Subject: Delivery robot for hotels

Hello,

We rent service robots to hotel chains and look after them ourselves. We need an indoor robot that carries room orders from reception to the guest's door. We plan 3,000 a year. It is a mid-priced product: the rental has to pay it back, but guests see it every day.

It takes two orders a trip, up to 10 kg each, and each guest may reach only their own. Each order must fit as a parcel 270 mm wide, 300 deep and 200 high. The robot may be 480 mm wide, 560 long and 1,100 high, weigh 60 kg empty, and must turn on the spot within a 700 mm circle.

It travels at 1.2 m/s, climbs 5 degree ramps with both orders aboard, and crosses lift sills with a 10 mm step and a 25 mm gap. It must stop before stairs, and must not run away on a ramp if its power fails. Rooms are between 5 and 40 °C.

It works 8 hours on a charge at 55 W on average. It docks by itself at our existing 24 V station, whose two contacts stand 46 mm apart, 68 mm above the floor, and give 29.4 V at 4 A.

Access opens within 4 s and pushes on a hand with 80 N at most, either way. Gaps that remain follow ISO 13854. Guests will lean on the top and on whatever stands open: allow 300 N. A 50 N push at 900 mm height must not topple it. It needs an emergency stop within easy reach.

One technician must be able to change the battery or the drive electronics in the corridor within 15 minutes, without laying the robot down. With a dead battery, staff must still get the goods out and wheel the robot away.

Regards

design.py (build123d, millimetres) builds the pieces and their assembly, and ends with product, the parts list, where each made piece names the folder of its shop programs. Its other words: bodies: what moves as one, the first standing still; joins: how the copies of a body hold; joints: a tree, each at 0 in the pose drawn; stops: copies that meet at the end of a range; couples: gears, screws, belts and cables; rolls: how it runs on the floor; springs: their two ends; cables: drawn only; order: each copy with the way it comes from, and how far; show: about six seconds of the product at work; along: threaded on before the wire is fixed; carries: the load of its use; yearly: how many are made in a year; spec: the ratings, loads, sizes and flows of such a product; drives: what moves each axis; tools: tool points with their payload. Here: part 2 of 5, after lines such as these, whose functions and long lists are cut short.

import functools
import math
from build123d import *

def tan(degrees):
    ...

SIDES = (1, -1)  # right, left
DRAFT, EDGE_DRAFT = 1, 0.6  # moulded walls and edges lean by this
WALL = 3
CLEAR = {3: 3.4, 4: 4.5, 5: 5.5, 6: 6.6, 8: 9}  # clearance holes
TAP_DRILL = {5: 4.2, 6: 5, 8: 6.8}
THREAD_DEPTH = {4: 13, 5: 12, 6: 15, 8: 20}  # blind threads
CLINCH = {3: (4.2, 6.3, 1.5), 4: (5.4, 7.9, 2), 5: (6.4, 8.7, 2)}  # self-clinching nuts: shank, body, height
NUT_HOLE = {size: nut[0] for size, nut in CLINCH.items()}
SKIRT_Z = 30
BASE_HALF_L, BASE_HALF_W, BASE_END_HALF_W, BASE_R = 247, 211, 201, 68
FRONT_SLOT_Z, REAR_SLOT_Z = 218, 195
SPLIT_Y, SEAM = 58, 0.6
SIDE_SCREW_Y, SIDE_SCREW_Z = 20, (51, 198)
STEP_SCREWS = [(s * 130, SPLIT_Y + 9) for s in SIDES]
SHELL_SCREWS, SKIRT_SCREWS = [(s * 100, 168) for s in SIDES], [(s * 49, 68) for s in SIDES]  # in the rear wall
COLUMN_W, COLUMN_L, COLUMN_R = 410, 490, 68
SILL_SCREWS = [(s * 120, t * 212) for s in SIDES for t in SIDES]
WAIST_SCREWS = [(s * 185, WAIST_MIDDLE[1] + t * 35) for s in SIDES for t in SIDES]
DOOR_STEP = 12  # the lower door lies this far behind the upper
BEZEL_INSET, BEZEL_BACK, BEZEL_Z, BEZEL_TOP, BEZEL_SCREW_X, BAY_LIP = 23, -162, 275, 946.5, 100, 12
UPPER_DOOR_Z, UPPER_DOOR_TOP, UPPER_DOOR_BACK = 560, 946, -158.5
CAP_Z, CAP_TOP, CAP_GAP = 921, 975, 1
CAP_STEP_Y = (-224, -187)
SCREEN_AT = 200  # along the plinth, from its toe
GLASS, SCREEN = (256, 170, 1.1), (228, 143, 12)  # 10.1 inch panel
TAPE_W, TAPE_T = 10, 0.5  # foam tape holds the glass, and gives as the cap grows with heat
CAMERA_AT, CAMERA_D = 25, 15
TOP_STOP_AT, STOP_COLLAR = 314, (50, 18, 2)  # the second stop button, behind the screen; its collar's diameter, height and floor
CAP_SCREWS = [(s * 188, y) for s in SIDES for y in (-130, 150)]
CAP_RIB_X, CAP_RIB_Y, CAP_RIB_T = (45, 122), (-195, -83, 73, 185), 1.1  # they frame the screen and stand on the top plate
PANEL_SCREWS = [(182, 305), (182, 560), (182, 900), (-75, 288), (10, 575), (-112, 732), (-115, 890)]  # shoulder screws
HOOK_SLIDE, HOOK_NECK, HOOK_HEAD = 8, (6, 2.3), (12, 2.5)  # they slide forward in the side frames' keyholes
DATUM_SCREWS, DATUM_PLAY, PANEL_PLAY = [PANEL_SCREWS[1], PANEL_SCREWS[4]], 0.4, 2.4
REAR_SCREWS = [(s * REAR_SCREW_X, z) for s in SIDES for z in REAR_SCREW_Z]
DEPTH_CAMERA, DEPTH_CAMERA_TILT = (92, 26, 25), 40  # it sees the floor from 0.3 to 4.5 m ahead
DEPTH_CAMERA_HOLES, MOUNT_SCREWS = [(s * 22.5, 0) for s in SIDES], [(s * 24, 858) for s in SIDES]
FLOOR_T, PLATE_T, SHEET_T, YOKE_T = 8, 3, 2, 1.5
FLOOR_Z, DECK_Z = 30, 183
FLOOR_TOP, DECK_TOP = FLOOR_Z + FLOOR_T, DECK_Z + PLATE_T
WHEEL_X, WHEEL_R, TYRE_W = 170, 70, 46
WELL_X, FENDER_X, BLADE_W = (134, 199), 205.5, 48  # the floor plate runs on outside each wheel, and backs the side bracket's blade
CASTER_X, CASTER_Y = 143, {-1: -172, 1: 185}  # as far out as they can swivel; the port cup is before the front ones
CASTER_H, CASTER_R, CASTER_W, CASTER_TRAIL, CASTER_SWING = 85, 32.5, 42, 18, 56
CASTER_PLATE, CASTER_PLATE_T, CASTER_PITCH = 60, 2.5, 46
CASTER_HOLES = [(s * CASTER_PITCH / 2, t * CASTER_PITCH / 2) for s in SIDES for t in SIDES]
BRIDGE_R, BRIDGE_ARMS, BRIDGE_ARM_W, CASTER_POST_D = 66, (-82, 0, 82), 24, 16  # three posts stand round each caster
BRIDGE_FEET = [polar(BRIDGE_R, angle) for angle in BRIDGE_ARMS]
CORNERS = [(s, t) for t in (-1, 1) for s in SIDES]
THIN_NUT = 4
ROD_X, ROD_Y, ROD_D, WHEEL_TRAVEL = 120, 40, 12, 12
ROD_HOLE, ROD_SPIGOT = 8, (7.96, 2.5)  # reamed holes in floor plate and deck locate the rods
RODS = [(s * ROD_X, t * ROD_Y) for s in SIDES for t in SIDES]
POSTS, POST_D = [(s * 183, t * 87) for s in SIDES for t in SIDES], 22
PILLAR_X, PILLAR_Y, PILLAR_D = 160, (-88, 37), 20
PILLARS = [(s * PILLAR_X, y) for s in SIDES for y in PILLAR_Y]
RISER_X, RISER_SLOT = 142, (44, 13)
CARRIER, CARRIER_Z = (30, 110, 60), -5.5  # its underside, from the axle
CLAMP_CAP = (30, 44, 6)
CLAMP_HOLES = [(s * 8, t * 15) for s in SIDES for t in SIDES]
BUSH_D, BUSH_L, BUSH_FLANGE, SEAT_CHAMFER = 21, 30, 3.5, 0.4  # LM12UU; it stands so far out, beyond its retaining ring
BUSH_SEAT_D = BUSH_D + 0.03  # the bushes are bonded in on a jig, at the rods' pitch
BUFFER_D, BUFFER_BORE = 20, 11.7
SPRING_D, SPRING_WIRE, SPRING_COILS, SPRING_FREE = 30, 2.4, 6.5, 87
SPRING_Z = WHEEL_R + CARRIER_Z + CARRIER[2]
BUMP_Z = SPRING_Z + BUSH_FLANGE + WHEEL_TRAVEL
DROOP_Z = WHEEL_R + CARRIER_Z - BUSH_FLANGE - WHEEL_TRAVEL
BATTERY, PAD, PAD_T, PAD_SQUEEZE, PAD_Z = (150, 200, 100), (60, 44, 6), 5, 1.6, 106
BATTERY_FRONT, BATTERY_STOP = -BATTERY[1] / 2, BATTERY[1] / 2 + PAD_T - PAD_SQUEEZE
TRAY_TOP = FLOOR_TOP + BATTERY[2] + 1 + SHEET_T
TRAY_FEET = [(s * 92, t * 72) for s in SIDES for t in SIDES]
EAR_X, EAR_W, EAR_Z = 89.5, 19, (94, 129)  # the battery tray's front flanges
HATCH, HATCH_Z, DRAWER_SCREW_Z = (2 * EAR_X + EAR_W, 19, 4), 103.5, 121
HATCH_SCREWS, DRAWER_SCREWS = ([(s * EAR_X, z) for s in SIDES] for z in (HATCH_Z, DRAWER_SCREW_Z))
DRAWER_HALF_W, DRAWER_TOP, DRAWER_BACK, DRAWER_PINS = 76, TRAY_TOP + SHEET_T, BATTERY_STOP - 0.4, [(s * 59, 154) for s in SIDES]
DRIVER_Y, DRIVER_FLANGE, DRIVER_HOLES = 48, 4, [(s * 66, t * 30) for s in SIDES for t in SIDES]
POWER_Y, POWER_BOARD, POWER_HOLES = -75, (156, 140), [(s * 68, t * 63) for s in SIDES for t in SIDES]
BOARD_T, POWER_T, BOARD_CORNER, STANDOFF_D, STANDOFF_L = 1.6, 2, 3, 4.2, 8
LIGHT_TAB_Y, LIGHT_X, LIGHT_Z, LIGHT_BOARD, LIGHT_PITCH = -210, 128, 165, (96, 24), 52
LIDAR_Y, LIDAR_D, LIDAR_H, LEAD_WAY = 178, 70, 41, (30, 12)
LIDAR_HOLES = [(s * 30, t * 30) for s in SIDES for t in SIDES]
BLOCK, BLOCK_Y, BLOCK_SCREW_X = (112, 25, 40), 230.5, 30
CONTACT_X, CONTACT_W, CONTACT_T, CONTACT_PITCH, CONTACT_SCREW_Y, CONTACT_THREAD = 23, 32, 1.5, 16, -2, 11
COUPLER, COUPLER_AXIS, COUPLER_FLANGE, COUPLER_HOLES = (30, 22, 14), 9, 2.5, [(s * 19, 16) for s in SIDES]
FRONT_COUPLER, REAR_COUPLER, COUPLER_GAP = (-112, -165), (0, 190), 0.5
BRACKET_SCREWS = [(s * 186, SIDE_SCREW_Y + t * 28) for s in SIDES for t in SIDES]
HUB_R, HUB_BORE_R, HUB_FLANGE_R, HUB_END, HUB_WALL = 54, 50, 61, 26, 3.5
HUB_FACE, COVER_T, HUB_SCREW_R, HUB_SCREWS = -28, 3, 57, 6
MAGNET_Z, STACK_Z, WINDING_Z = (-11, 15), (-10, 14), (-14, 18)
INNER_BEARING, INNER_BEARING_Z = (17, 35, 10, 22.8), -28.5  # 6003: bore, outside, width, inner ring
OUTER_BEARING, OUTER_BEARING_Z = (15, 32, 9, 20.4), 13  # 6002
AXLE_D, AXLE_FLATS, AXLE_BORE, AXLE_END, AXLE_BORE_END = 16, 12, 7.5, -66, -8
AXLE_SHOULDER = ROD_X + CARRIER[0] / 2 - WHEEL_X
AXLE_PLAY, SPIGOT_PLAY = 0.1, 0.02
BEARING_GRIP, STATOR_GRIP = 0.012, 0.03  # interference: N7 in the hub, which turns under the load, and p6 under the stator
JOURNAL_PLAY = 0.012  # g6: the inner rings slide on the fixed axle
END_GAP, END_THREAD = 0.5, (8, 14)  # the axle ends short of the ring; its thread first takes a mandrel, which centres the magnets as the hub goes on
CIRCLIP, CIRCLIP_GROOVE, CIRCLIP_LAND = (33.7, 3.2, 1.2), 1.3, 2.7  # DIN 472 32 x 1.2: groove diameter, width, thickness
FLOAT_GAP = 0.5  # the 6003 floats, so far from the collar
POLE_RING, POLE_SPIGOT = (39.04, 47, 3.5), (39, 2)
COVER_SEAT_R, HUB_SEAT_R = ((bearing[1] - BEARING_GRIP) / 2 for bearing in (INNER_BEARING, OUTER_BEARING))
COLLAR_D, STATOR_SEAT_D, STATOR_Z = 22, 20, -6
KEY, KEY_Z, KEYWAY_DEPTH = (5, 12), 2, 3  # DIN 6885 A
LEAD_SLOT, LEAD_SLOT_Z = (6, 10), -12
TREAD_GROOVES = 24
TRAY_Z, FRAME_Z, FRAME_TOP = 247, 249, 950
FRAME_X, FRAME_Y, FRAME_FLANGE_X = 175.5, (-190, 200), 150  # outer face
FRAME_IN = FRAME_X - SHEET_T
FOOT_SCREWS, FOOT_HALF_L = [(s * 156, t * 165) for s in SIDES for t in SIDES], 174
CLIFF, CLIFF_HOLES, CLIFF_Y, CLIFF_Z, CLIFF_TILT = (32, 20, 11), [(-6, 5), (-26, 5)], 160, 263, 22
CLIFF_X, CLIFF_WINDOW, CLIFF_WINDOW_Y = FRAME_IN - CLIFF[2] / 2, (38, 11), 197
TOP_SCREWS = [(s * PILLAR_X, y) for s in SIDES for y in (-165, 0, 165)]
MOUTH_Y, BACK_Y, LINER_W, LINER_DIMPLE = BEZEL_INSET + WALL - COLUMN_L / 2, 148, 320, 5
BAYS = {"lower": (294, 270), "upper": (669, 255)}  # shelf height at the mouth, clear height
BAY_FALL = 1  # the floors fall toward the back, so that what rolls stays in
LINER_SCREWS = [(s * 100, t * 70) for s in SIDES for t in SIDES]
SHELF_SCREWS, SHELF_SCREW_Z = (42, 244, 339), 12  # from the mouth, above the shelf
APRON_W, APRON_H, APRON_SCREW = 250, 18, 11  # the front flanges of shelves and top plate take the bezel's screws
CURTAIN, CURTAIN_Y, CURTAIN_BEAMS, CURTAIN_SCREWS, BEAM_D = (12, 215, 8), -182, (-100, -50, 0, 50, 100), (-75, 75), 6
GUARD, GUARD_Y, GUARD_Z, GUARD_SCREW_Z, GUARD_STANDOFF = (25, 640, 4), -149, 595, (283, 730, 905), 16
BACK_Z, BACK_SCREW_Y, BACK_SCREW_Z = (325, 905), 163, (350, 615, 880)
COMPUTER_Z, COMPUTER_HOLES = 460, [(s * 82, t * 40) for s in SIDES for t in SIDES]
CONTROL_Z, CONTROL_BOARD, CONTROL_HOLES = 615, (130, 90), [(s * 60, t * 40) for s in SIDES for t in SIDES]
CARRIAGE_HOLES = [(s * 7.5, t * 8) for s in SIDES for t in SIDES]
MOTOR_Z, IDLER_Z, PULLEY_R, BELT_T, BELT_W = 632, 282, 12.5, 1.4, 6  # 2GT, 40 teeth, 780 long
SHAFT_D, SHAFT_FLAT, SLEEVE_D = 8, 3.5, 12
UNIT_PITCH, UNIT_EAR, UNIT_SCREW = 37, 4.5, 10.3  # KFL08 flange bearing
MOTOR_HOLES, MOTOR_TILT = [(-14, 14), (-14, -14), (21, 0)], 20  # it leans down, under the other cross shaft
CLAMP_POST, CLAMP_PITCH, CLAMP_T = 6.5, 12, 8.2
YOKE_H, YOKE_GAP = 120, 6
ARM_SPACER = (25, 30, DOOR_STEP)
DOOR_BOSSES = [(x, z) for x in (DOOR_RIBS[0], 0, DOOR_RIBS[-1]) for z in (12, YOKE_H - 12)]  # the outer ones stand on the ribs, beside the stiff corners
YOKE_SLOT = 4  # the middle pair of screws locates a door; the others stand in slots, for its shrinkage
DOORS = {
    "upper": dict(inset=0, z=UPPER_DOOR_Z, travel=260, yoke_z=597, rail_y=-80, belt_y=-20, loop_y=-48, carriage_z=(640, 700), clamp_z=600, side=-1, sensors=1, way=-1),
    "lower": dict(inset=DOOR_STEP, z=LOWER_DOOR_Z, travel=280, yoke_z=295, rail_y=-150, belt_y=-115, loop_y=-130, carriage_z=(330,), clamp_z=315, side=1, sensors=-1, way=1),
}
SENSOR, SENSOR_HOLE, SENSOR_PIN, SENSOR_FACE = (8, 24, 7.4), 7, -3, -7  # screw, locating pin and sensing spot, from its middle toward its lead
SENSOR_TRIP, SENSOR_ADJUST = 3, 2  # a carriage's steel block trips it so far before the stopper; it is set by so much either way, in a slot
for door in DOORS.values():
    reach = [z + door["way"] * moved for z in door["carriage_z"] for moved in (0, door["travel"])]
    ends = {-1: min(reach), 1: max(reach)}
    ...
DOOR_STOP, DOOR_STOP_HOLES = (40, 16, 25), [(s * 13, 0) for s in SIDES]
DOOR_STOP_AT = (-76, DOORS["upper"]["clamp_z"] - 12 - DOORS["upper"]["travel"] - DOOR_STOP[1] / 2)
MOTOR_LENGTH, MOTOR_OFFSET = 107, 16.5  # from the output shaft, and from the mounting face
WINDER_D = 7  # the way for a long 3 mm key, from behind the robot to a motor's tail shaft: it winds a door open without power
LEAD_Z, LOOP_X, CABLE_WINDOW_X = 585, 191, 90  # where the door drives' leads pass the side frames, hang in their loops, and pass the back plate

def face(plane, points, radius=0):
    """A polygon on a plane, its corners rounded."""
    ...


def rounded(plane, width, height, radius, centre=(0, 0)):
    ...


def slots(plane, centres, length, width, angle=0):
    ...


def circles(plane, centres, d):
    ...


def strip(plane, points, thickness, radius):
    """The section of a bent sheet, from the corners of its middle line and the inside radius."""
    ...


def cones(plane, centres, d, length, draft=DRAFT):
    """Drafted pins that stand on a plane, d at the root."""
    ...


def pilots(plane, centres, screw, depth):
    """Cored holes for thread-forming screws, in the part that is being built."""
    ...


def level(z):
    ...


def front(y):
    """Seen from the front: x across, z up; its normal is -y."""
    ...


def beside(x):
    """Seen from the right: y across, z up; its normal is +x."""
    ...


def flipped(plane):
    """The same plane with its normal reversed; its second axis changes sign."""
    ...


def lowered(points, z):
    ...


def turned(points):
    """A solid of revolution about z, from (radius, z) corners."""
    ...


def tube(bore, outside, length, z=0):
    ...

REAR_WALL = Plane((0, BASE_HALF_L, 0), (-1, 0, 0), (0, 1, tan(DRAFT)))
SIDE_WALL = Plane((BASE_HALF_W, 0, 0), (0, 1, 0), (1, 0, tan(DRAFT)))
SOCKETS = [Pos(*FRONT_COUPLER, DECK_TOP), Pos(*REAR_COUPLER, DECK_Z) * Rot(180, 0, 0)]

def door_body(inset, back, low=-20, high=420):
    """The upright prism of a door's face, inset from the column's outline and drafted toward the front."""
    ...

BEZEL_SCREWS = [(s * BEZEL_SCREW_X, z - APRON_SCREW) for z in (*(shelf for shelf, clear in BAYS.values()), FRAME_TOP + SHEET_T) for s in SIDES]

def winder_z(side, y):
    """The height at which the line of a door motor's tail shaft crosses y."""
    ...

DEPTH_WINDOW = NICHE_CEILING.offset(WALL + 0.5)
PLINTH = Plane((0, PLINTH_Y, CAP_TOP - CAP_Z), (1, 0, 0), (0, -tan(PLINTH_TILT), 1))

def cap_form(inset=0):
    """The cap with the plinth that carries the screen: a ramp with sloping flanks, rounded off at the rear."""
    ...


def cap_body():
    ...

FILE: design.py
def make_cap():
    step = UPPER_DOOR_TOP + CAP_GAP - CAP_Z
    screen, camera, stop = (PLINTH.from_local_coords((0, at)) for at in (SCREEN_AT, CAMERA_AT, TOP_STOP_AT))
    plate = FRAME_TOP + SHEET_T - CAP_Z
    (inner, outer), (first, before, behind, last) = CAP_RIB_X, CAP_RIB_Y
    with BuildPart() as room:
        add(cap_form(WALL))
        ledge = rounded(flipped(PLINTH), GLASS[0] + 10, GLASS[1] + 10, 11, (0, -SCREEN_AT))  # the wall steps down under the tape
        extrude(ledge, WALL + TAPE_T, taper=45, mode=Mode.SUBTRACT)
        ribs = [slots(level(plate), [(s * x, (start + end) / 2) for s in SIDES], end - start, CAP_RIB_T, 90)
                for x, start, end in ((outer, first, last), (inner, first, before), (inner, behind, last))]
        for rib in (*ribs, slots(level(plate), [(0, before), (0, behind)], 2 * outer, CAP_RIB_T)):
            extrude(rib, 50, taper=-EDGE_DRAFT, mode=Mode.SUBTRACT)
    with BuildPart() as part:
        add(cap_body())
        add(room.part, mode=Mode.SUBTRACT)
        # The skirt steps up over the upper door
        extrude(face(Plane.YZ, [(-COLUMN_L, step), (CAP_STEP_Y[0], step), (CAP_STEP_Y[1], 0), (-COLUMN_L, 0)]), COLUMN_W, both=True, mode=Mode.SUBTRACT)
        extrude(rounded(level(screen.Z - 12), SCREEN[0] + 3, SCREEN[1] + 3, 2, (0, screen.Y)), 24, taper=DRAFT, mode=Mode.SUBTRACT)
        extrude(circles(level(camera.Z), [(0, camera.Y)], CAMERA_D + 0.5), 6, both=True, mode=Mode.SUBTRACT)
        extrude(circles(level(stop.Z), [(0, stop.Y)], 22.6), 6, both=True, mode=Mode.SUBTRACT)
        add(cones(flipped(level(CAP_TOP - CAP_Z - 2)), [(x, -y) for x, y in CAP_SCREWS], 8.4, CAP_TOP - CAP_Z - 2 - plate))
        pilots(level(plate), CAP_SCREWS, 4.2, CAP_TOP - CAP_Z - WALL - plate - 1)
    return part.part


# ---- Chassis. Screws in sheet go into self-clinching nuts.


def caster_place(s, t):
    """Under a caster's swivel, with x toward the middle of the robot."""
    return Pos(s * CASTER_X, CASTER_Y[t]) * Rot(0, 0, math.degrees(math.atan2(-t, -s)))


def shifted(points, dx=0, dy=0):
    return [(x + dx, y + dy) for x, y in points]


BRIDGE_SCREWS = [tuple((caster_place(*corner) * Pos(foot)).position)[:2] for corner in CORNERS for foot in BRIDGE_FEET]
BLOCK_SCREWS = [(s * BLOCK_SCREW_X, BLOCK_Y - 2) for s in SIDES]
CONTACT_SCREWS = [(s * CONTACT_X + t * CONTACT_PITCH / 2, CONTACT_SCREW_Y) for s in SIDES for t in SIDES]


def pierce(plane, centres, d, depth):
    """Holes from a plane along its normal, in the part that is being built."""
    extrude(circles(plane, centres, d), depth, mode=Mode.SUBTRACT)


def make_floor_plate(drilled=True):
    with BuildPart() as part:
        with BuildSketch():
            RectangleRounded(400, 476, 60)
            RectangleRounded(2 * FENDER_X, 2 * WHEEL_R + 60, 5)
            for s in SIDES:
                with Locations((s * sum(WELL_X) / 2, 0)):
                    RectangleRounded(WELL_X[1] - WELL_X[0], 2 * WHEEL_R + 8, 8, mode=Mode.SUBTRACT)
                with Locations((s * (ROD_X + 10), 0)):  # key access to the axle clamp
                    RectangleRounded(53, CLAMP_CAP[1] + 4, 2, mode=Mode.SUBTRACT)
            for s, t in CORNERS:  # the casters swivel in the open corners
                with Locations((s * CASTER_X, CASTER_Y[t])):
                    Circle(CASTER_SWING, mode=Mode.SUBTRACT)
                    with Locations((s * 21, t * 21)):
                        Rectangle(120, 120, mode=Mode.SUBTRACT)
            with Locations(*[(s * 34, 0) for s in SIDES]):
                RectangleRounded(48, 160, 20, mode=Mode.SUBTRACT)
        extrude(amount=FLOOR_T)
        pierce(Plane.XY, POSTS, CLEAR[8], FLOOR_T)
        if drilled:
            for holes, d in ((RODS, ROD_HOLE), (BRIDGE_SCREWS, CLEAR[6]), (TRAY_FEET, 5), (BLOCK_SCREWS, CLEAR[4])):
                pierce(Plane.XY, holes, d, FLOOR_T)
    return part.part


def make_battery_hatch():
    """The bar across the battery's front; without it the pack slides out on the floor plate."""
    with BuildPart() as part:
        extrude(rounded(Plane.XY, *HATCH), PLATE_T)
        pierce(Plane.XY, lowered(HATCH_SCREWS, HATCH_Z), CLEAR[4], PLATE_T)
    return part.part


def hat(length, span, height, t):
    """Middle line of a top-hat section that stands on z = 0; span and height are inside."""
    x, top = span / 2 + t / 2, height + t / 2
    return [(-length / 2, t / 2), (-x, t / 2), (-x, top), (x, top), (x, t / 2), (length / 2, t / 2)]


def make_caster_bridge(drilled=True):
    """Carries a caster on three posts."""
    with BuildPart() as part:
        with BuildSketch():
            RectangleRounded(CASTER_PLATE, CASTER_PLATE, 6)
            for foot in BRIDGE_FEET:
                SlotCenterPoint((foot[0] / 2, foot[1] / 2), foot, BRIDGE_ARM_W)
        extrude(amount=FLOOR_T)
        if drilled:
            pierce(Plane.XY, BRIDGE_FEET, CLEAR[6], FLOOR_T)
            pierce(Plane.XY, CASTER_HOLES, CLEAR[5], FLOOR_T)
    return part.part


def make_battery_tray():
    """A tunnel for the battery, with a stop at its end. The board tray slides on its roof; z = 0 on the floor plate."""
    t, top = SHEET_T, TRAY_TOP - FLOOR_TOP - SHEET_T
    start, end, roof = BATTERY_FRONT + 8, BATTERY_STOP - 5, top + t / 2
    wall, mouth, stop = BATTERY[0] / 2 + 1 + t / 2, BATTERY_FRONT + t / 2, BATTERY_STOP + t / 2
    with BuildPart() as part:
        extrude(strip(front(start), hat(202, BATTERY[0] + 2, top, t), t, t), end - start, dir=(0, 1, 0))
        extrude(strip(Plane.YZ, [(end, roof), (stop, roof), (stop, PAD_Z - PAD[1] / 2 - 4 - FLOOR_TOP)], t, t), PAD[0] / 2 + 6, both=True)
        for s, (x, z) in zip(SIDES, DRAWER_PINS):
            extrude(strip(beside(x), [(end, roof), (stop, roof), (stop, z + 8 - FLOOR_TOP)], t, t), 10, both=True)
            ear = [(s * wall, start), (s * wall, mouth), (s * (EAR_X + EAR_W / 2), mouth)]
            extrude(strip(level(EAR_Z[0] - FLOOR_TOP), ear, t, t), EAR_Z[1] - EAR_Z[0], dir=(0, 0, 1))
        extrude(slots(Plane.YZ, [(y, top / 2) for y in (-54, 3, 60)], 64, 40, 90), BATTERY[0], both=True, mode=Mode.SUBTRACT)
        extrude(rounded(level(top), 110, 140, 20), t, mode=Mode.SUBTRACT)
        pierce(Plane.XY, TRAY_FEET, CLEAR[5], t)
        pierce(front(BATTERY_FRONT), lowered(HATCH_SCREWS + DRAWER_SCREWS, FLOOR_TOP), NUT_HOLE[4], -t)
        pierce(front(BATTERY_STOP), lowered(DRAWER_PINS, FLOOR_TOP), CLEAR[4], -t)
    return part.part


def make_board_tray():
    """A drawer for the power board and the servo driver: two studs hold its back, two screws its front."""
    t, x, wing = SHEET_T, DRAWER_HALF_W, EAR_X + EAR_W / 2
    nose, root, back = POWER_Y - POWER_BOARD[1] / 2 - 3, BATTERY_FRONT + 6, DRAWER_BACK - t / 2
    half = [(x, nose), (x, root), (wing, root), (wing, root + 16), (x, root + 40), (x, back - 5)]
    with BuildPart() as part:
        extrude(face(Plane.XY, half + [(-u, v) for u, v in half[::-1]]), t, dir=(0, 0, 1))
        extrude(strip(Plane.YZ, [(back - 5, t / 2), (back, t / 2), (back, DRAWER_PINS[0][1] + 8 - TRAY_TOP)], t, t), x - 4, both=True)
        ear = [(root, t / 2), (BATTERY_FRONT - t / 2, t / 2), (BATTERY_FRONT - t / 2, DRAWER_SCREW_Z - 7 - TRAY_TOP)]
        for s in SIDES:
            extrude(strip(beside(s * EAR_X), ear, t, t), EAR_W / 2, both=True)
        extrude(rounded(Plane.XY, 110, 110, 20, (0, POWER_Y)), t, mode=Mode.SUBTRACT)
        pierce(Plane.XY, shifted(POWER_HOLES, dy=POWER_Y), STANDOFF_D, t)
        pierce(Plane.XY, shifted(DRIVER_HOLES, dy=DRIVER_Y), 4, t)
        pierce(front(DRAWER_BACK), lowered(DRAWER_PINS, TRAY_TOP), 4, t)
        pierce(front(BATTERY_FRONT), lowered(DRAWER_SCREWS, TRAY_TOP), CLEAR[4], t)
    return part.part


def make_battery_pad():
    with BuildPart() as part:
        extrude(rounded(Plane.XY, *PAD), PAD_T)
    return part.part


LIGHT_HOLES = [(s * LIGHT_X + t * LIGHT_PITCH / 2, LIGHT_Z) for s in SIDES for t in SIDES]


def make_deck(rod_hole=ROD_HOLE):
    """Open to the front over the board tray, so that a hand reaches fuses and plugs."""
    t, tab_w = PLATE_T, LIGHT_BOARD[0] - 16
    root, inner, outer, end = LIGHT_TAB_Y + 12, LIGHT_X - tab_w / 2, LIGHT_X + tab_w / 2, 228
    notch = REAR_COUPLER[1] + 9
    half = [(inner, SPLIT_Y - 12), (inner, root), (outer, root), (outer, -185), (198, -150), (198, 170), (140, end), (28, end), (28, notch)]
    blade = REAR_WALL.offset(-WALL - t / 2)
    foot = blade.from_local_coords((0, SHELL_SCREWS[0][1] - 9 - SKIRT_Z))
    drop = foot.Z + SKIRT_Z - DECK_Z
    with BuildPart() as part:
        with BuildSketch() as plan:
            Polygon(*half, *[(-x, y) for x, y in half[::-1]], align=None)
            fillet(plan.vertices().filter_by(lambda v: v.Y > root + 1), 10)
            with Locations((0, 120)):
                RectangleRounded(250, 70, 20, mode=Mode.SUBTRACT)
        extrude(amount=t)
        tab = [(root + 2, t / 2), (LIGHT_TAB_Y + t / 2, t / 2), (LIGHT_TAB_Y + t / 2, LIGHT_Z - 12 - DECK_Z)]
        rear_tab = [(end, t / 2), (foot.Y - (t / 2 - drop) * tan(DRAFT), t / 2), (foot.Y, drop)]
        for s, (x, z) in zip(SIDES, SHELL_SCREWS):
            extrude(strip(beside(s * LIGHT_X), tab, t, t), tab_w / 2, both=True)
            extrude(strip(beside(x), rear_tab, t, t), 15, both=True)
        pierce(front(LIGHT_TAB_Y), lowered(LIGHT_HOLES, DECK_Z), STANDOFF_D, -t)
        pierce(Plane(Pos(0, 0, SKIRT_Z - DECK_Z) * REAR_WALL.offset(-WALL).location), lowered(SHELL_SCREWS, SKIRT_Z), NUT_HOLE[4], -t)
        pierce(Plane.XY, RODS, rod_hole, t)
        pierce(Plane.XY, POSTS, CLEAR[8], t)
        pierce(Plane.XY, PILLARS, CLEAR[6], t)
        pierce(Plane.XY, BRACKET_SCREWS, CLEAR[4], t)
        pierce(Plane.XY, STEP_SCREWS, NUT_HOLE[4], t)
        pierce(Plane.XY, [tuple((socket * Pos(hole)).position)[:2] for socket in SOCKETS for hole in COUPLER_HOLES], NUT_HOLE[3], t)
    return part.part


def make_step_plate():
    """Closes the step between the two shells' tops, and props the front one."""
    t, y = SHEET_T, SPLIT_Y - SHEET_T
    with BuildPart() as part:
        extrude(strip(Plane.YZ, [(y + 20, t / 2), (y, t / 2), (y, FRONT_SLOT_Z - WALL - DECK_TOP - 0.5)], t, t), BASE_END_HALF_W, both=True)
        pierce(Plane.XY, STEP_SCREWS, CLEAR[4], t)
    return part.part


def make_side_bracket():
    """Spans from the deck to the floor plate's edge outside a wheel, and takes the shell's side screws; z = 0 at the skirt's lower edge."""
    t, deck = SHEET_T, DECK_Z - SKIRT_Z - SHEET_T / 2
    blade = SIDE_WALL.offset(-WALL - t)
    low, high = FLOOR_Z - SKIRT_Z + 1, SIDE_SCREW_Z[1] - SKIRT_Z + 9
    foot = SIDE_WALL.offset(-WALL - t / 2).from_local_coords((0, deck - 10))
    corner = foot.X - (deck - foot.Z) * tan(DRAFT)
    with BuildPart() as part:
        for s in SIDES:
            extrude(strip(front(s * 28), [(178, deck), (corner, deck), (foot.X, foot.Z)], t, t), 12, both=True)
        half = [(BLADE_W / 2, low), (BLADE_W / 2, deck - 60), (40, deck - 30), (40, deck - 10), (12, deck - 10), (12, high)]
        extrude(face(blade, half + [(-y, z) for y, z in half[::-1]]), t, dir=blade.z_dir)
        pierce(blade, [(0, z - SKIRT_Z) for z in SIDE_SCREW_Z], NUT_HOLE[4], t)
        pierce(level(deck - t / 2), shifted(BRACKET_SCREWS[:2], dy=-SIDE_SCREW_Y), NUT_HOLE[4], t)
    return part.part


def spacer_bar(d, length, thread, spigot=None):
    """A round bar with chamfered ends, tapped at both. spigot: the diameter and length of a step at each end."""
    core, depth = TAP_DRILL[thread], THREAD_DEPTH[thread]
    with BuildPart() as part:
        Cylinder((spigot[0] if spigot else d) / 2, length, align=(Align.CENTER, Align.CENTER, Align.MIN))
        chamfer(part.edges().filter_by(GeomType.CIRCLE), 0.5)
        if spigot:
            step = [(0, spigot[1]), (d / 2 - 0.5, spigot[1]), (d / 2, spigot[1] + 0.5)]
            revolve(face(Plane.XZ, step + [(r, length - z) for r, z in step[::-1]]), Axis.Z)
        bore = [(0, 0), (thread / 2, 0), (thread / 2, depth), (core / 2, depth), (core / 2, depth + 4), (0, depth + 4 + core / 2 / tan(59))]
        revolve(face(Plane.XZ, bore), Axis.Z, mode=Mode.SUBTRACT)
        revolve(face(Plane.XZ, [(r, length - z) for r, z in bore]), Axis.Z, mode=Mode.SUBTRACT)
    return part.part


def make_guide_rod():
    return spacer_bar(ROD_D, DECK_Z - FLOOR_TOP + 2 * ROD_SPIGOT[1], 5, ROD_SPIGOT)


def make_caster_post():
    return spacer_bar(CASTER_POST_D, CASTER_H - FLOOR_TOP, 6)


def make_deck_post():
    return spacer_bar(POST_D, DECK_Z - FLOOR_TOP, 8)


def make_waist_pillar():
    return spacer_bar(PILLAR_D, TRAY_Z - DECK_TOP, 6)


def make_wheel_carrier():
    """Runs on two rods in ball bushes; origin on the axle, whose flats are clamped in the slot."""
    with BuildPart() as part:
        with Locations((0, 0, CARRIER_Z)):
            Box(*CARRIER, align=(Align.CENTER, Align.CENTER, Align.MIN))
        Box(CARRIER[0], AXLE_D + AXLE_PLAY, AXLE_FLATS, mode=Mode.SUBTRACT)
        pierce(level(CARRIER_Z), [(0, s * ROD_Y) for s in SIDES], BUSH_SEAT_D, CARRIER[2])
        chamfer(part.edges().filter_by(GeomType.CIRCLE), SEAT_CHAMFER)
        pierce(level(CARRIER_Z), CLAMP_HOLES, 5, THREAD_DEPTH[5])
        pierce(level(CARRIER_Z), CLAMP_HOLES, 4.2, THREAD_DEPTH[5] + 4)
    return part.part


def make_clamp_cap():
    with BuildPart() as part:
        Box(*CLAMP_CAP, align=(Align.CENTER, Align.CENTER, Align.MIN))
        pierce(Plane.XY, CLAMP_HOLES, CLEAR[5], CLAMP_CAP[2])
    return part.part


def make_spring():
    return tube(SPRING_D - 2 * SPRING_WIRE, SPRING_D, DECK_Z - SPRING_Z)


def make_droop_buffer():
    return tube(BUFFER_BORE, BUFFER_D, DROOP_Z - FLOOR_TOP)


def make_bump_buffer():
    """Ends the wheel's upward travel, and guides the spring."""
    return tube(BUFFER_BORE, BUFFER_D, DECK_Z - BUMP_Z)


# The rear wall's inner face, as the contact block sees it; the block leans with it and takes the skirt's screws
BLOCK_FACE = Plane(Pos(0, -BLOCK_Y, SKIRT_Z - FLOOR_TOP) * REAR_WALL.offset(-WALL).location)
BLOCK_BACK = BLOCK_FACE.origin.Y + BLOCK_FACE.origin.Z * tan(DRAFT)
BLOCK_SECTION = [(-BLOCK[1] / 2, 0), (BLOCK_BACK, 0), (BLOCK_BACK - BLOCK[2] * tan(DRAFT), BLOCK[2]), (-BLOCK[1] / 2, BLOCK[2])]
BLOCK_THREADS = [  # the face, its holes, and their depth
    (flipped(Plane.XY), [(x, BLOCK_Y - y) for x, y in BLOCK_SCREWS], THREAD_DEPTH[4]),
    (level(BLOCK[2]), CONTACT_SCREWS, CONTACT_THREAD), (BLOCK_FACE, lowered(SKIRT_SCREWS, SKIRT_Z), THREAD_DEPTH[4]),
]


def make_contact_block():
    with BuildPart() as part:
        extrude(face(Plane.YZ, BLOCK_SECTION), BLOCK[0] / 2, both=True)
        for plane, holes, depth in BLOCK_THREADS:
            pierce(plane, holes, 4, -depth)
            pierce(plane, holes, 3.3, -depth - 3)
    return part.part


def make_charge_contact():
    t, y = CONTACT_T, BLOCK[1] / 2 + 1.5 * CONTACT_T
    with BuildPart() as part:
        extrude(strip(Plane.YZ, [(-10, t / 2), (y, t / 2), (y, -22)], t, t), CONTACT_W / 2, both=True)
        pierce(Plane.XY, shifted(CONTACT_SCREWS[:2], dx=-CONTACT_X), CLEAR[4], t)
    return part.part


def bare_board(size, holes, thickness=BOARD_T):
    with BuildPart() as part:
        extrude(rounded(Plane.XY, *size, BOARD_CORNER), thickness)
        pierce(Plane.XY, holes, 3.2, thickness)
    return part.part


LIGHT_BOARD_HOLES = [(s * LIGHT_PITCH / 2, 0) for s in SIDES]


def make_power_board():
    return bare_board(POWER_BOARD, POWER_HOLES, POWER_T)


def make_control_board():
    return bare_board(CONTROL_BOARD, CONTROL_HOLES)


def make_light_board():
    return bare_board(LIGHT_BOARD, LIGHT_BOARD_HOLES)


# ---- Hub motor

HUB_HOLES = [(HUB_SCREW_R * math.cos(a), HUB_SCREW_R * math.sin(a)) for a in (2 * math.pi * k / HUB_SCREWS for k in range(HUB_SCREWS))]
COVER_FACE = HUB_FACE - COVER_T
INNER_BEARING_END = INNER_BEARING_Z + INNER_BEARING[2]
OUTER_BEARING_END = OUTER_BEARING_Z + OUTER_BEARING[2]
COVER_JOURNAL_R, HUB_JOURNAL_R = ((bearing[0] - JOURNAL_PLAY) / 2 for bearing in (INNER_BEARING, OUTER_BEARING))
STATOR_JOURNAL_R = (STATOR_SEAT_D + STATOR_GRIP) / 2
COLLAR_Z, AXLE_TIP = INNER_BEARING_END + FLOAT_GAP, OUTER_BEARING_END - END_GAP
AXLE_PROFILE = [
    (AXLE_D / 2 - 0.5, AXLE_END), (AXLE_D / 2, AXLE_END + 0.5), (AXLE_D / 2, AXLE_SHOULDER), (COVER_JOURNAL_R, AXLE_SHOULDER + 1),
    (COVER_JOURNAL_R, COLLAR_Z), (COLLAR_D / 2, COLLAR_Z), (COLLAR_D / 2, STATOR_Z), (STATOR_JOURNAL_R, STATOR_Z),
    (STATOR_JOURNAL_R, OUTER_BEARING_Z - 0.5), (STATOR_JOURNAL_R - 0.5, OUTER_BEARING_Z), (HUB_JOURNAL_R, OUTER_BEARING_Z),
    (HUB_JOURNAL_R, AXLE_TIP - 0.5), (HUB_JOURNAL_R - 0.5, AXLE_TIP),
]
GROOVE_Z = OUTER_BEARING_Z - CIRCLIP_GROOVE
HUB_BOSS_Z = GROOVE_Z - CIRCLIP_LAND
HUB_INSIDE = HUB_END - HUB_WALL
HUB_CAST_ROOM = [(48.5, MAGNET_Z[1]), (48.1, HUB_INSIDE - 1.5), (46.5, HUB_INSIDE), (22, HUB_INSIDE), (20.5, HUB_INSIDE - 1.5), (20, HUB_BOSS_Z)]
HUB_CAST_END = [(13.5, OUTER_BEARING_END), (13, HUB_END), (HUB_R - 3, HUB_END)]  # open for the mandrel and the end screw, then capped
POLE_RING_Z = INNER_BEARING_END - POLE_SPIGOT[1]
COVER_CAST_ROOM = [(47.2, HUB_FACE + 3), (47, HUB_FACE + 1), (46, HUB_FACE), (22.6, HUB_FACE), (21.8, HUB_FACE + 1), (21.5, POLE_RING_Z)]
POLE_SEAT = [(POLE_SPIGOT[0] / 2, POLE_RING_Z), (POLE_SPIGOT[0] / 2, INNER_BEARING_END - 0.3), (POLE_SPIGOT[0] / 2 - 0.3, INNER_BEARING_END)]
COVER_LIP_R = 14.5


def make_axle():
    """Fixed and hollow; its flats face +x and -x, the keyway and the cable's way out +x."""
    bore = [(0, AXLE_BORE_END + AXLE_BORE / 2 / tan(70)), (AXLE_BORE / 2, AXLE_BORE_END), (AXLE_BORE / 2, AXLE_END)]
    size, depth = END_THREAD
    core, floor = TAP_DRILL[size] / 2, AXLE_TIP - depth
    tapped = [(size / 2, AXLE_TIP), (size / 2, floor), (core, floor), (core, floor - 3), (0, floor - 3 - core / tan(70))]
    with BuildPart() as part:
        revolve(face(Plane.XZ, [*bore, *AXLE_PROFILE, *tapped]), Axis.Z)
        with Locations(*[(s * (AXLE_FLATS / 2 + 2), 0, AXLE_END) for s in SIDES]):
            Box(4, AXLE_D, AXLE_SHOULDER - AXLE_END, align=(Align.CENTER, Align.CENTER, Align.MIN), mode=Mode.SUBTRACT)
        extrude(slots(beside(STATOR_SEAT_D / 2 - KEYWAY_DEPTH), [(0, KEY_Z)], KEY[1], KEY[0], 90), 10, mode=Mode.SUBTRACT)
        extrude(slots(Plane.YZ, [(0, LEAD_SLOT_Z)], LEAD_SLOT[1], LEAD_SLOT[0], 90), COLLAR_D, mode=Mode.SUBTRACT)
    return part.part


def make_hub():
    seat, tyre = HUB_SEAT_R, TYRE_W / 2
    with BuildPart() as part:
        outline = [
            (HUB_R, tyre), (HUB_R, -tyre), (HUB_FLANGE_R, -tyre), (HUB_FLANGE_R, HUB_FACE), (HUB_BORE_R + 0.5, HUB_FACE), (HUB_BORE_R, HUB_FACE + 0.5),
            (HUB_BORE_R, MAGNET_Z[1]), *HUB_CAST_ROOM, (seat + 0.5, HUB_BOSS_Z), (seat, HUB_BOSS_Z + 0.5), (seat, OUTER_BEARING_END), *HUB_CAST_END,
        ]
        revolve(face(Plane.XZ, outline), Axis.Z)
        add(tube(OUTER_BEARING[3], CIRCLIP[0], CIRCLIP_GROOVE, GROOVE_Z), mode=Mode.SUBTRACT)
        pierce(level(HUB_FACE), HUB_HOLES, 3, -tyre - HUB_FACE)
    return part.part


def make_hub_cover():
    seat, spigot = COVER_SEAT_R, HUB_BORE_R - SPIGOT_PLAY
    with BuildPart() as part:
        outline = [
            (COVER_LIP_R, COVER_FACE), (HUB_FLANGE_R, COVER_FACE), (HUB_FLANGE_R, HUB_FACE), (spigot, HUB_FACE), (spigot, HUB_FACE + 2.5), (spigot - 0.5, HUB_FACE + 3),
            *COVER_CAST_ROOM, *POLE_SEAT, (seat + 0.5, INNER_BEARING_END), (seat, INNER_BEARING_END - 0.5), (seat, INNER_BEARING_Z), (COVER_LIP_R, INNER_BEARING_Z),
        ]
        revolve(face(Plane.XZ, outline), Axis.Z)
        pierce(level(COVER_FACE), HUB_HOLES, CLEAR[3], COVER_T)
    return part.part

def make_tyre():
    half = TYRE_W / 2
    with BuildPart() as part:
        with BuildSketch(Plane.XZ) as section:
            with BuildLine():
                Polyline((WHEEL_R - 2.5, half), (HUB_R, half), (HUB_R, -half), (WHEEL_R - 2.5, -half))
                ThreePointArc((WHEEL_R - 2.5, -half), (WHEEL_R, 0), (WHEEL_R - 2.5, half))
            make_face()
            fillet(section.vertices().group_by(Axis.X)[-1], 4)
        revolve(axis=Axis.Z)
        for s in SIDES:
            with PolarLocations(WHEEL_R, TREAD_GROOVES, start_angle=s * 90 / TREAD_GROOVES), Locations((0, 0, s * (half / 2 + 3))):
                Box(9, 3, half - 2, mode=Mode.SUBTRACT)
    return part.part


# ---- Column frame


def shelf_place(bay):
    return Pos(0, MOUTH_Y, BAYS[bay][0]) * Rot(-BAY_FALL, 0, 0)


def liner_middle(bay):
    """Its height at the mouth."""
    return BAYS[bay][0] + WALL + BAYS[bay][1] / 2


SHELF_HOLES = [tuple((shelf_place(bay) * Pos(0, y, SHELF_SCREW_Z)).position)[1:] for bay in BAYS for y in SHELF_SCREWS]
# At the cliff sensors' lenses, with x along the beam and y up
CLIFFS = [Plane((s * CLIFF_X, t * CLIFF_Y, CLIFF_Z), (0, t, -tan(CLIFF_TILT)), (t, 0, 0)).location for s, t in CORNERS]
CLIFF_SCREWS = [tuple((cliff * Pos(hole)).position)[1:] for cliff in CLIFFS[::2] for hole in CLIFF_HOLES]


def make_column_floor():
    with BuildPart() as part:
        extrude(rounded(Plane.XY, COLUMN_W - 8, COLUMN_L - 8, COLUMN_R - 4), SHEET_T)
        extrude(slots(Plane.XY, [(s * RISER_X, 0) for s in SIDES], *RISER_SLOT, 90), SHEET_T, mode=Mode.SUBTRACT)
        pierce(Plane.XY, PILLARS, CLEAR[6], SHEET_T)
        extrude(slots(Plane.XY, [(0, LIDAR_Y)], *LEAD_WAY, 90), SHEET_T, mode=Mode.SUBTRACT)
        extrude(slots(Plane.XY, [(s * CLIFF_X, t * CLIFF_WINDOW_Y) for s, t in CORNERS], *CLIFF_WINDOW, 90), SHEET_T, mode=Mode.SUBTRACT)
        pierce(Plane.XY, SILL_SCREWS + WAIST_SCREWS, CLEAR[4], SHEET_T)
        pierce(Plane.XY, FOOT_SCREWS, NUT_HOLE[5], SHEET_T)
        pierce(Plane.XY, shifted(LIDAR_HOLES, dy=LIDAR_Y), NUT_HOLE[3], SHEET_T)
    return part.part


def motor_place(door, x):
    """On a door's cross shaft at its motor's side; x along the motor."""
    return Plane((door["side"] * x, door["belt_y"], MOTOR_Z), (0, 1, -tan(MOTOR_TILT)), (door["side"], 0, 0)).location


def unit_studs(door):
    return [(door["belt_y"] + s * UNIT_PITCH / 2, MOTOR_Z) for s in SIDES]


def side_frame(side):
    """A side of the column, as on the right; it carries a rail and a belt of each door, the motor of one and the bearing of the other."""
    t, height, x = SHEET_T, FRAME_TOP - FRAME_Z, FRAME_X - SHEET_T / 2
    web = Plane((FRAME_IN, 0, -FRAME_Z), (0, 1, 0), (1, 0, 0))
    section = [(FRAME_FLANGE_X, t / 2), (x, t / 2), (x, height - t / 2), (FRAME_FLANGE_X, height - t / 2)]
    door, other = sorted(DOORS.values(), key=lambda door: door["side"] != side)
    with BuildPart() as part:
        extrude(strip(front(FRAME_Y[0]), section, t, t), FRAME_Y[1] - FRAME_Y[0], dir=(0, 1, 0))
        for end in SIDES:  # the foot ends short of the cliff sensors' beams
            with Locations((FRAME_X, end * (FOOT_HALF_L + 20))):
                Box(60, 40, 5 * t, mode=Mode.SUBTRACT)
        for centre, size in (((55, 440), (180, 230)), ((55, 815), (180, 220)), ((-105, 810), (100, 120))):
            extrude(rounded(web, *size, 20, centre), t, mode=Mode.SUBTRACT)
        pierce(web, door["rail_screws"] + other["rail_screws"], NUT_HOLE[3], t)
        sensors = [(door["sensor_y"], z - end * (SENSOR_HOLE + SENSOR_PIN) / 2) for end, z in door["sensor_z"].items()]
        extrude(slots(web, sensors, SENSOR_HOLE - SENSOR_PIN + 2 * SENSOR_ADJUST + 3.2, 3.2, 90), t, mode=Mode.SUBTRACT)
        extrude(slots(web, [(door[y], LEAD_Z) for y in ("lead_y", "belt_y")], *LEAD_WAY, 90), t, mode=Mode.SUBTRACT)
        pierce(web, [(each["belt_y"], MOTOR_Z) for each in DOORS.values()], SLEEVE_D, t)
        pierce(web, [tuple((motor_place(door, 0) * Pos(hole)).position)[1:] for hole in MOTOR_HOLES], CLEAR[3], t)
        pierce(web, unit_studs(other), 4, t)
        # The idlers slide to tension the belts
        extrude(slots(web, [(each["belt_y"], IDLER_Z) for each in DOORS.values()], 11.5, CLEAR[5], 90), t, mode=Mode.SUBTRACT)
        pierce(web, SHELF_HOLES + [(BACK_SCREW_Y, z) for z in BACK_SCREW_Z], CLEAR[4], t)
        pierce(web, [(CURTAIN_Y, liner_middle(bay) + z) for bay in BAYS for z in CURTAIN_SCREWS] + CLIFF_SCREWS, CLEAR[3], t)
        pierce(web, [(GUARD_Y, z) for z in GUARD_SCREW_Z], STANDOFF_D, t)
        pierce(web, shifted(DOOR_STOP_HOLES, *DOOR_STOP_AT), CLEAR[4], t)
        # Keyholes for the side panel
        for screw in PANEL_SCREWS:
            neck = HOOK_NECK[0] + (DATUM_PLAY if screw in DATUM_SCREWS else PANEL_PLAY)
            extrude(slots(web, shifted([screw], HOOK_SLIDE / 2), HOOK_SLIDE + HOOK_NECK[0] + PANEL_PLAY, neck), t, mode=Mode.SUBTRACT)
        pierce(web, shifted(PANEL_SCREWS, HOOK_SLIDE), HOOK_HEAD[0] + PANEL_PLAY, t)
        pierce(Plane.XY, PILLARS[:2], CLEAR[6], t)
        pierce(Plane.XY, FOOT_SCREWS[:2], CLEAR[5], t)
        pierce(level(height - t), TOP_SCREWS[:3], NUT_HOLE[4], t)
    return part.part


def make_right_frame():
    return side_frame(1)


def make_left_frame():
    with BuildPart() as part:
        add(mirror(side_frame(-1), Plane.YZ, mode=Mode.PRIVATE))
    return part.part


def make_shelf():
    """Carries a liner, ties the side frames and holds the bezel; origin under the liner's mouth, on its upper face."""
    t, x = SHEET_T, FRAME_IN - SHEET_T / 2
    start, end = FRAME_Y[0] + 3 - MOUTH_Y, BACK_Y - MOUTH_Y - 10
    first, last = sorted(door["belt_y"] - MOUTH_Y for door in DOORS.values())
    apron = Plane(Rot(BAY_FALL, 0, 0) * front(0).location)  # upright, once the shelf is in
    with BuildPart() as part:
        extrude(strip(front(start), [(-x, 20), (-x, -t / 2), (x, -t / 2), (x, 20)], t, t), end - start, dir=(0, 1, 0))
        extrude(face(level(-t), [(-APRON_W / 2, 8), (APRON_W / 2, 8), (x - 8, start), (8 - x, start)]), t, dir=(0, 0, 1))
        bend = [(8, -t / 2), *((t / 2 + down * tan(BAY_FALL), -down) for down in (t / 2, APRON_H))]
        extrude(strip(Plane.YZ, bend, t, t), APRON_W / 2, both=True)
        for s in SIDES:
            extrude(rounded(level(-t), 40, last - first + 50, 5, (s * (FRAME_IN + 6), (first + last) / 2)), 25, mode=Mode.SUBTRACT)  # room for nuts and leads
            for y in (start + 72, end - 88):
                extrude(rounded(level(-t), 116, 136, 20, (s * 74, y)), t, mode=Mode.SUBTRACT)
        extrude(circles(Plane.YZ, [(y, SHELF_SCREW_Z) for y in SHELF_SCREWS], NUT_HOLE[4]), FRAME_X, both=True, mode=Mode.SUBTRACT)
        pierce(apron.offset(1), [(s * BEZEL_SCREW_X, -APRON_SCREW) for s in SIDES], NUT_HOLE[3], -t - 2)
    return part.part


LINER_TILT = BAY_FALL + DRAFT
LINER_GATE = -92  # below the middle of its back
LINER_OVER = 12  # its form starts so far before the mouth, which is cut to the bezel


def liner_place(bay):
    """On the shelf at the mouth, with y up and z along the liner's axis, which dips toward the back."""
    return Plane((0, MOUTH_Y, BAYS[bay][0]), (-1, 0, 0), (0, 1, -tan(LINER_TILT))).location


def liner_back(bay, y):
    """An upright plane across the column, in the liner's coordinates; its origin lies on the liner's axis."""
    z = liner_middle(bay) - (y - MOUTH_Y) * tan(LINER_TILT)
    return Plane(liner_place(bay).inverse() * Plane((0, y, z), (-1, 0, 0), (0, 1, 0)).location)


def beam_holes(bay):
    """The light curtain's ways through the side walls, on the liner's middle plane."""
    return [tuple((liner_place(bay).inverse() * Pos(0, CURTAIN_Y, liner_middle(bay) + z)).position)[1:] for z in CURTAIN_BEAMS]


def liner_gate(bay):
    """The tip of the dimple that takes the sprue: square to the liner's axis, and as far back as any other."""
    return Plane(liner_back(bay, BACK_Y).from_local_coords((0, LINER_GATE + 11)) + Vector(0, -11))


def liner_body(bay, inset=0):
    """A liner's outer form, or its room."""
    clear, grow = BAYS[bay][1], WALL - inset + LINER_OVER * tan(DRAFT)
    back = liner_back(bay, BACK_Y).offset(-LINER_DIMPLE - inset)
    with BuildPart() as part:
        extrude(rounded(level(-LINER_OVER), LINER_W + 2 * grow, clear + 2 * grow, 24 - inset, (0, WALL + clear / 2)), COLUMN_L, taper=DRAFT)
        split(bisect_by=back, keep=Keep.BOTTOM)
        fillet(part.faces().sort_by(Axis.Z)[-1].edges(), 12 - inset)
        add(cones(back, LINER_SCREWS, 26 - 1.5 * inset, LINER_DIMPLE, 30))
        add(cones(liner_gate(bay).offset(-LINER_DIMPLE - 1 - inset), [(0, 0)], 26 - 1.5 * inset, LINER_DIMPLE + 1, 30))
    return part.part


def before_mouth(bay):
    """All that lies before the bezel's inner face, in the liner's coordinates."""
    with BuildPart() as part:
        extrude(rounded(front(CURTAIN_Y - 10), COLUMN_W, 2 * CAP_TOP, 1, (0, CAP_TOP / 2)), 60)
        add(door_body(BEZEL_INSET + WALL + 0.3, BEZEL_BACK, 0, CAP_TOP), mode=Mode.SUBTRACT)
    return liner_place(bay).inverse() * part.part


def liner(bay, drilled):
    seat = liner_back(bay, BACK_Y)
    with BuildPart() as part:
        add(liner_body(bay))
        add(liner_body(bay, WALL), mode=Mode.SUBTRACT)
        add(before_mouth(bay), mode=Mode.SUBTRACT)
        for spot in map(seat.from_local_coords, LINER_SCREWS):
            pierce(level(spot.Z + 1), [(spot.X, spot.Y)], CLEAR[4], -WALL - 2)
        if drilled:
            extrude(circles(Plane.YZ, beam_holes(bay), BEAM_D), LINER_W, both=True, mode=Mode.SUBTRACT)
    return part.part


def make_lower_liner(drilled=True):
    return liner("lower", drilled)


def make_upper_liner(drilled=True):
    return liner("upper", drilled)


LINER_HOLES = [(x, liner_middle(bay) - (BACK_Y - MOUTH_Y) * tan(LINER_TILT) + z) for bay in BAYS for x, z in LINER_SCREWS]


def make_back_plate():
    """Braces the column, and carries the computer, the control board and the depth camera."""
    t, x = SHEET_T, FRAME_IN - SHEET_T / 2
    web = Plane((0, 0, -BACK_Z[0]), (1, 0, 0), (0, -1, 0))
    with BuildPart() as part:
        extrude(strip(Plane.XY, [(-x, 25), (-x, t / 2), (x, t / 2), (x, 25)], t, t), BACK_Z[1] - BACK_Z[0], dir=(0, 0, 1))
        for centre, size in (((0, 440), (140, 180)), ((0, 760), (160, 160)), *(((s * 132, z), (44, h)) for s in SIDES for z, h in ((425, 110), (795, 110)))):
            extrude(rounded(web, *size, 15, centre), -t, mode=Mode.SUBTRACT)
        for s in SIDES:  # the door drives' cables come through here
            extrude(rounded(web, 34, 90, 12, (s * CABLE_WINDOW_X, CONTROL_Z)), -t, mode=Mode.SUBTRACT)
        pierce(web, LINER_HOLES + REAR_SCREWS + MOUNT_SCREWS + shifted(COMPUTER_HOLES, dy=COMPUTER_Z), NUT_HOLE[4], -t)
        pierce(web, shifted(CONTROL_HOLES, dy=CONTROL_Z), STANDOFF_D, -t)
        pierce(web, [(s * (FRAME_IN - MOTOR_OFFSET), winder_z(s, BACK_Y + t / 2)) for s in SIDES], WINDER_D, -t)
        extrude(circles(Plane.YZ, [(BACK_SCREW_Y - BACK_Y, z - BACK_Z[0]) for z in BACK_SCREW_Z], NUT_HOLE[4]), FRAME_X, both=True, mode=Mode.SUBTRACT)
    return part.part


def make_top_plate():
    """Ties the side frames, bears the cap's ribs and holds the bezel's top."""
    t, y = SHEET_T, MOUTH_Y + SHEET_T / 2
    half = [(APRON_W / 2, y + 6), (197, -170), (197, 190)]
    with BuildPart() as part:
        with BuildSketch() as plan:
            Polygon(*half, *[(-u, v) for u, v in half[::-1]], align=None)
            fillet(plan.vertices().filter_by(lambda v: abs(v.X) > APRON_W / 2 + 1), 15)
            RectangleRounded(2 * CAP_RIB_X[1] - 16, 330, 20, mode=Mode.SUBTRACT)
            with Locations(*[(s * 200, 10) for s in SIDES]):
                RectangleRounded(50, 250, 15, mode=Mode.SUBTRACT)
        extrude(amount=t)
        extrude(strip(Plane.YZ, [(y + 6, t / 2), (y, t / 2), (y, t - APRON_H)], t, t), APRON_W / 2, both=True)
        pierce(Plane.XY, TOP_SCREWS + CAP_SCREWS, CLEAR[4], t)
        pierce(front(MOUTH_Y), lowered(BEZEL_SCREWS[-2:], FRAME_TOP), NUT_HOLE[3], -t)
    return part.part


def make_slot_guard():
    """Fills the slot between the arms of the two doors, so that no finger reaches rails and belts; along y, on z = 0."""
    with BuildPart() as part:
        Box(*GUARD, align=(Align.CENTER, Align.CENTER, Align.MIN))
        pierce(Plane.XY, [(0, z - GUARD_Z) for z in GUARD_SCREW_Z], CLEAR[3], GUARD[2])
    return part.part


MOUNT_AT = Pos(0, BACK_Y + SHEET_T, MOUNT_SCREWS[0][1])


def make_camera_bracket():
    """Holds the depth camera at its tilt; origin on the back plate, between its screws."""
    t = SHEET_T
    seat = Plane(MOUNT_AT.inverse() * DEPTH_WINDOW.offset(DEPTH_CAMERA[2]).location)
    knee, tip = (tuple(seat.from_local_coords((0, up, t / 2)))[1:] for up in (-35, 10))
    with BuildPart() as part:
        extrude(strip(Plane.YZ, [(t / 2, -9), (t / 2, knee[1]), knee, tip], t, t), 34, both=True)
        pierce(front(0), [(x, 0) for x, z in MOUNT_SCREWS], CLEAR[4], -t)
        pierce(seat, DEPTH_CAMERA_HOLES, CLEAR[3], t)
    return part.part


# ---- Door carriers


def clamp_holes(door):
    return [(door["run_y"] - CLAMP_POST, door["clamp_z"] + s * CLAMP_PITCH / 2) for s in SIDES]


def yoke(name, arm):
    """A steel band behind a door, whose arms reach back to the carriages; z = 0 at the band's lower edge."""
    door = DOORS[name]
    inset, t = door["inset"] + YOKE_GAP, YOKE_T
    x, y, back = door["arm_x"] - t / 2, -COLUMN_L / 2 + inset + t / 2, max(y for y, z in arm)
    with BuildPart() as part:
        extrude(strip(level(-20), [(-x, back), (-x, y), (x, y), (x, back)], t, COLUMN_R - inset - t), YOKE_H + 20, dir=(0, 0, 1))
        extrude(face(Plane.YZ, [(-COLUMN_L, 0), *lowered(arm, door["yoke_z"]), (-COLUMN_L, YOKE_H)], 3), COLUMN_W, both=True, mode=Mode.INTERSECT)
        for s in SIDES:
            extrude(rounded(front(y), 96, YOKE_H - 50, 15, (s * 60, YOKE_H / 2)), t, both=True, mode=Mode.SUBTRACT)
        extrude(circles(front(y), DOOR_BOSSES[2:4], CLEAR[3]), t, both=True, mode=Mode.SUBTRACT)
        extrude(slots(front(y), DOOR_BOSSES[:2] + DOOR_BOSSES[4:], YOKE_SLOT, CLEAR[3]), t, both=True, mode=Mode.SUBTRACT)
        for z in door["carriage_z"]:
            extrude(circles(Plane.YZ, shifted(CARRIAGE_HOLES, door["rail_y"], z - door["yoke_z"]), CLEAR[3]), COLUMN_W, both=True, mode=Mode.SUBTRACT)
        extrude(circles(Plane.YZ, lowered(clamp_holes(door), door["yoke_z"]), CLEAR[3]), COLUMN_W, both=True, mode=Mode.SUBTRACT)
    return part.part


def make_upper_yoke():
    """Two carriages on each arm bear the moment of someone who leans on the open door."""
    door = DOORS["upper"]
    z, back, clamp, tail = door["yoke_z"], door["rail_y"] + 12, door["clamp_z"], door["run_y"]
    return yoke("upper", [(-120, z), (-108, clamp - 12), (tail, clamp - 12), (tail, clamp + 12), (back, door["carriage_z"][0] + 20), (back, z + YOKE_H)])


def make_lower_yoke():
    door = DOORS["lower"]
    z, back, clamp = door["yoke_z"], door["rail_y"] + 12, door["clamp_z"]
    return yoke("lower", [(back - 2, z), (back + 9, clamp - 11), (back + 9, clamp + 11), (back, clamp + 22), (back, z + YOKE_H)])


def make_arm_spacer():
    """Between the upper door's arm and its carriage."""
    with BuildPart() as part:
        Box(*ARM_SPACER, align=(Align.CENTER, Align.CENTER, Align.MIN))
        pierce(Plane.XY, CARRIAGE_HOLES, CLEAR[3], DOOR_STEP)
    return part.part


def make_door_stop():
    """Stands out from a side frame, under an arm of the open upper door; z = 0 on the frame."""
    with BuildPart() as part:
        Box(*DOOR_STOP, align=(Align.CENTER, Align.CENTER, Align.MIN))
        pierce(Plane.XY, DOOR_STOP_HOLES, 4, THREAD_DEPTH[4])
        pierce(Plane.XY, DOOR_STOP_HOLES, 3.3, THREAD_DEPTH[4] + 3)
    return part.part


def belt_clamp(reach):
    """Grips one run of a belt in a toothed slot; z = 0 at its back, the belt along y, posts reach out to the arm."""
    posts = [(-CLAMP_POST, s * CLAMP_PITCH / 2) for s in SIDES]
    floor, down = 1.9, flipped(Plane.XY)
    with BuildPart() as part:
        extrude(rounded(down, 13.5, 19, 1, (-3.25, 0)), floor)
        for s in SIDES:
            extrude(rounded(down.offset(floor), 2.4, 19, 0.4, (s * (BELT_T / 2 + 1.2), 0)), CLAMP_T - floor, taper=EDGE_DRAFT)
        add(cones(down.offset(floor), [(BELT_T / 2, 2 * k) for k in range(-4, 5)], 1.1, CLAMP_T - floor - 0.2, EDGE_DRAFT))
        for x, y in posts:
            extrude(rounded(down.offset(floor), 8, 5.4, 0.8, (x + 1, y)), CLAMP_T - floor, taper=EDGE_DRAFT)
        if reach:
            add(cones(Plane.XY, posts, 5.8, reach))
        pilots(down.offset(-reach), posts, 2.9, reach + CLAMP_T)
    return part.part


def make_upper_belt_clamp():
    return belt_clamp(DOOR_STEP)


def make_lower_belt_clamp():
    return belt_clamp(0)


# ---- Bought parts, to their catalogue sizes

UP = (Align.CENTER, Align.CENTER, Align.MIN)
HEADS = {  # head diameter, height, key
    ("ISO7380", 3): (5.7, 1.65, 2), ("ISO7380", 4): (7.6, 2.2, 2.5), ("ISO7380", 5): (9.5, 2.75, 3), ("ISO7380", 6): (10.5, 3.3, 4), ("ISO7380", 8): (14, 4.4, 5),
    ("ISO4762", 3): (5.5, 3, 2.5), ("ISO4762", 4): (7, 4, 3), ("ISO4762", 5): (8.5, 5, 4),
    ("TAPPING", 2.9): (5.5, 2.4, 2), ("TAPPING", 3.5): (6.6, 2.9, 2.5), ("TAPPING", 4.2): (8, 3.5, 3),
    ("FLANGED", 5): (11.8, 2.75, 3), ("FLANGED", 8): (17.8, 4.4, 5),
    ("WAFER", 3): (6, 0.8, 2), ("WAFER-TAPPING", 2.9): (6, 0.8, 2), ("SHOULDER-TAPPING", 4.2): (*HOOK_HEAD, 3),
}
CROWNS = {  # corners of a head, as shares of its diameter and height
    "ISO7380": [(0.5, 0.15), (0.45, 0.4), (0.28, 1)], "ISO4762": [(0.5, 0.9), (0.45, 1)], "TAPPING": [(0.5, 0.58), (0.33, 1)],
    "FLANGED": [(0.5, 0.35), (0.38, 0.4), (0.23, 1)], "WAFER": [(0.5, 0.7), (0.46, 1)], "SHOULDER": [(0.5, 0.8), (0.45, 1)],
}


def screw_sizes(name):
    standard, size = name.split()
    return standard, *map(float, size.lstrip("M").split("x"))


@functools.cache
def make_screw(name):
    standard, d, length = screw_sizes(name)
    head, height, key = HEADS[standard, d]
    neck, rise = HOOK_NECK if "SHOULDER" in standard else (d, 0)
    tip = [(0.1 * d, -length), (d / 2, 0.8 * d - length)] if "TAPPING" in standard else [(0.38 * d, -length), (d / 2, 0.12 * d - length)]
    shoulder = [(neck / 2, 0), (neck / 2, rise)] if rise else []
    crown = [(r * head, rise + z * height) for r, z in CROWNS[standard.split("-")[0]]]
    with BuildPart() as part:
        revolve(face(Plane.XZ, [(0, -length), *tip, (d / 2, 0), *shoulder, (head / 2, rise), *crown, (0, rise + height)]), Axis.Z)
        with BuildSketch(level(rise + height)):
            RegularPolygon(key / 2, 6, major_radius=False)
        extrude(amount=-0.55 * height, mode=Mode.SUBTRACT)
    return part.part


def hexagon(flats, height, bore):
    with BuildPart() as part:
        with BuildSketch():
            RegularPolygon(flats / 2, 6, major_radius=False)
            Circle(bore / 2, mode=Mode.SUBTRACT)
        extrude(amount=height)
    return part.part


def make_lock_nut(size):
    flats, steel, height = {3: (5.5, 2.4, 4), 4: (7, 3.2, 5), 5: (8, 4.7, 6.2)}[size]
    with BuildPart() as part:
        add(hexagon(flats, steel, size))
        add(tube(size, flats - 0.5, height - steel, steel))
    return part.part


def make_stud():
    """z = 0 at the sheet's far face, where its head lies flush."""
    return turned([(0, 0), (2, 0), (2, 11.5), (1.55, 12), (0, 12)])


def make_port_nut():
    return hexagon(13, THIN_NUT, 8)


def make_button_nut():
    return hexagon(26, 4, 22)


def make_set_screw(d, length):
    return turned([(0, -length), (0.38 * d, -length), (d / 2, 0.12 * d - length), (d / 2, 0), (0, 0)])


def make_insert():
    return tube(3, 4, 4, -4)


def make_clinch_nut(size):
    shank, body, height = CLINCH[size]
    return turned([(size / 2, -0.9), (shank / 2, -0.9), (shank / 2, 0), (body / 2, 0), (body / 2, height), (size / 2, height)])


def make_oval_grommet(length, width):
    """For a slot in the column's sheet, which lies on z = 0; it is split, to go round a cable that has its plugs."""
    with BuildPart() as part:
        extrude(slots(Plane.XY, [(0, 0)], length + 0.3, width + 0.3, 90), SHEET_T)
        for z in (-1, SHEET_T):
            extrude(slots(level(z), [(0, 0)], length + 2, width + 2, 90), 1)
        extrude(slots(Plane.XY, [(0, 0)], length - 3, width - 3, 90), 4, both=True, mode=Mode.SUBTRACT)
    return part.part
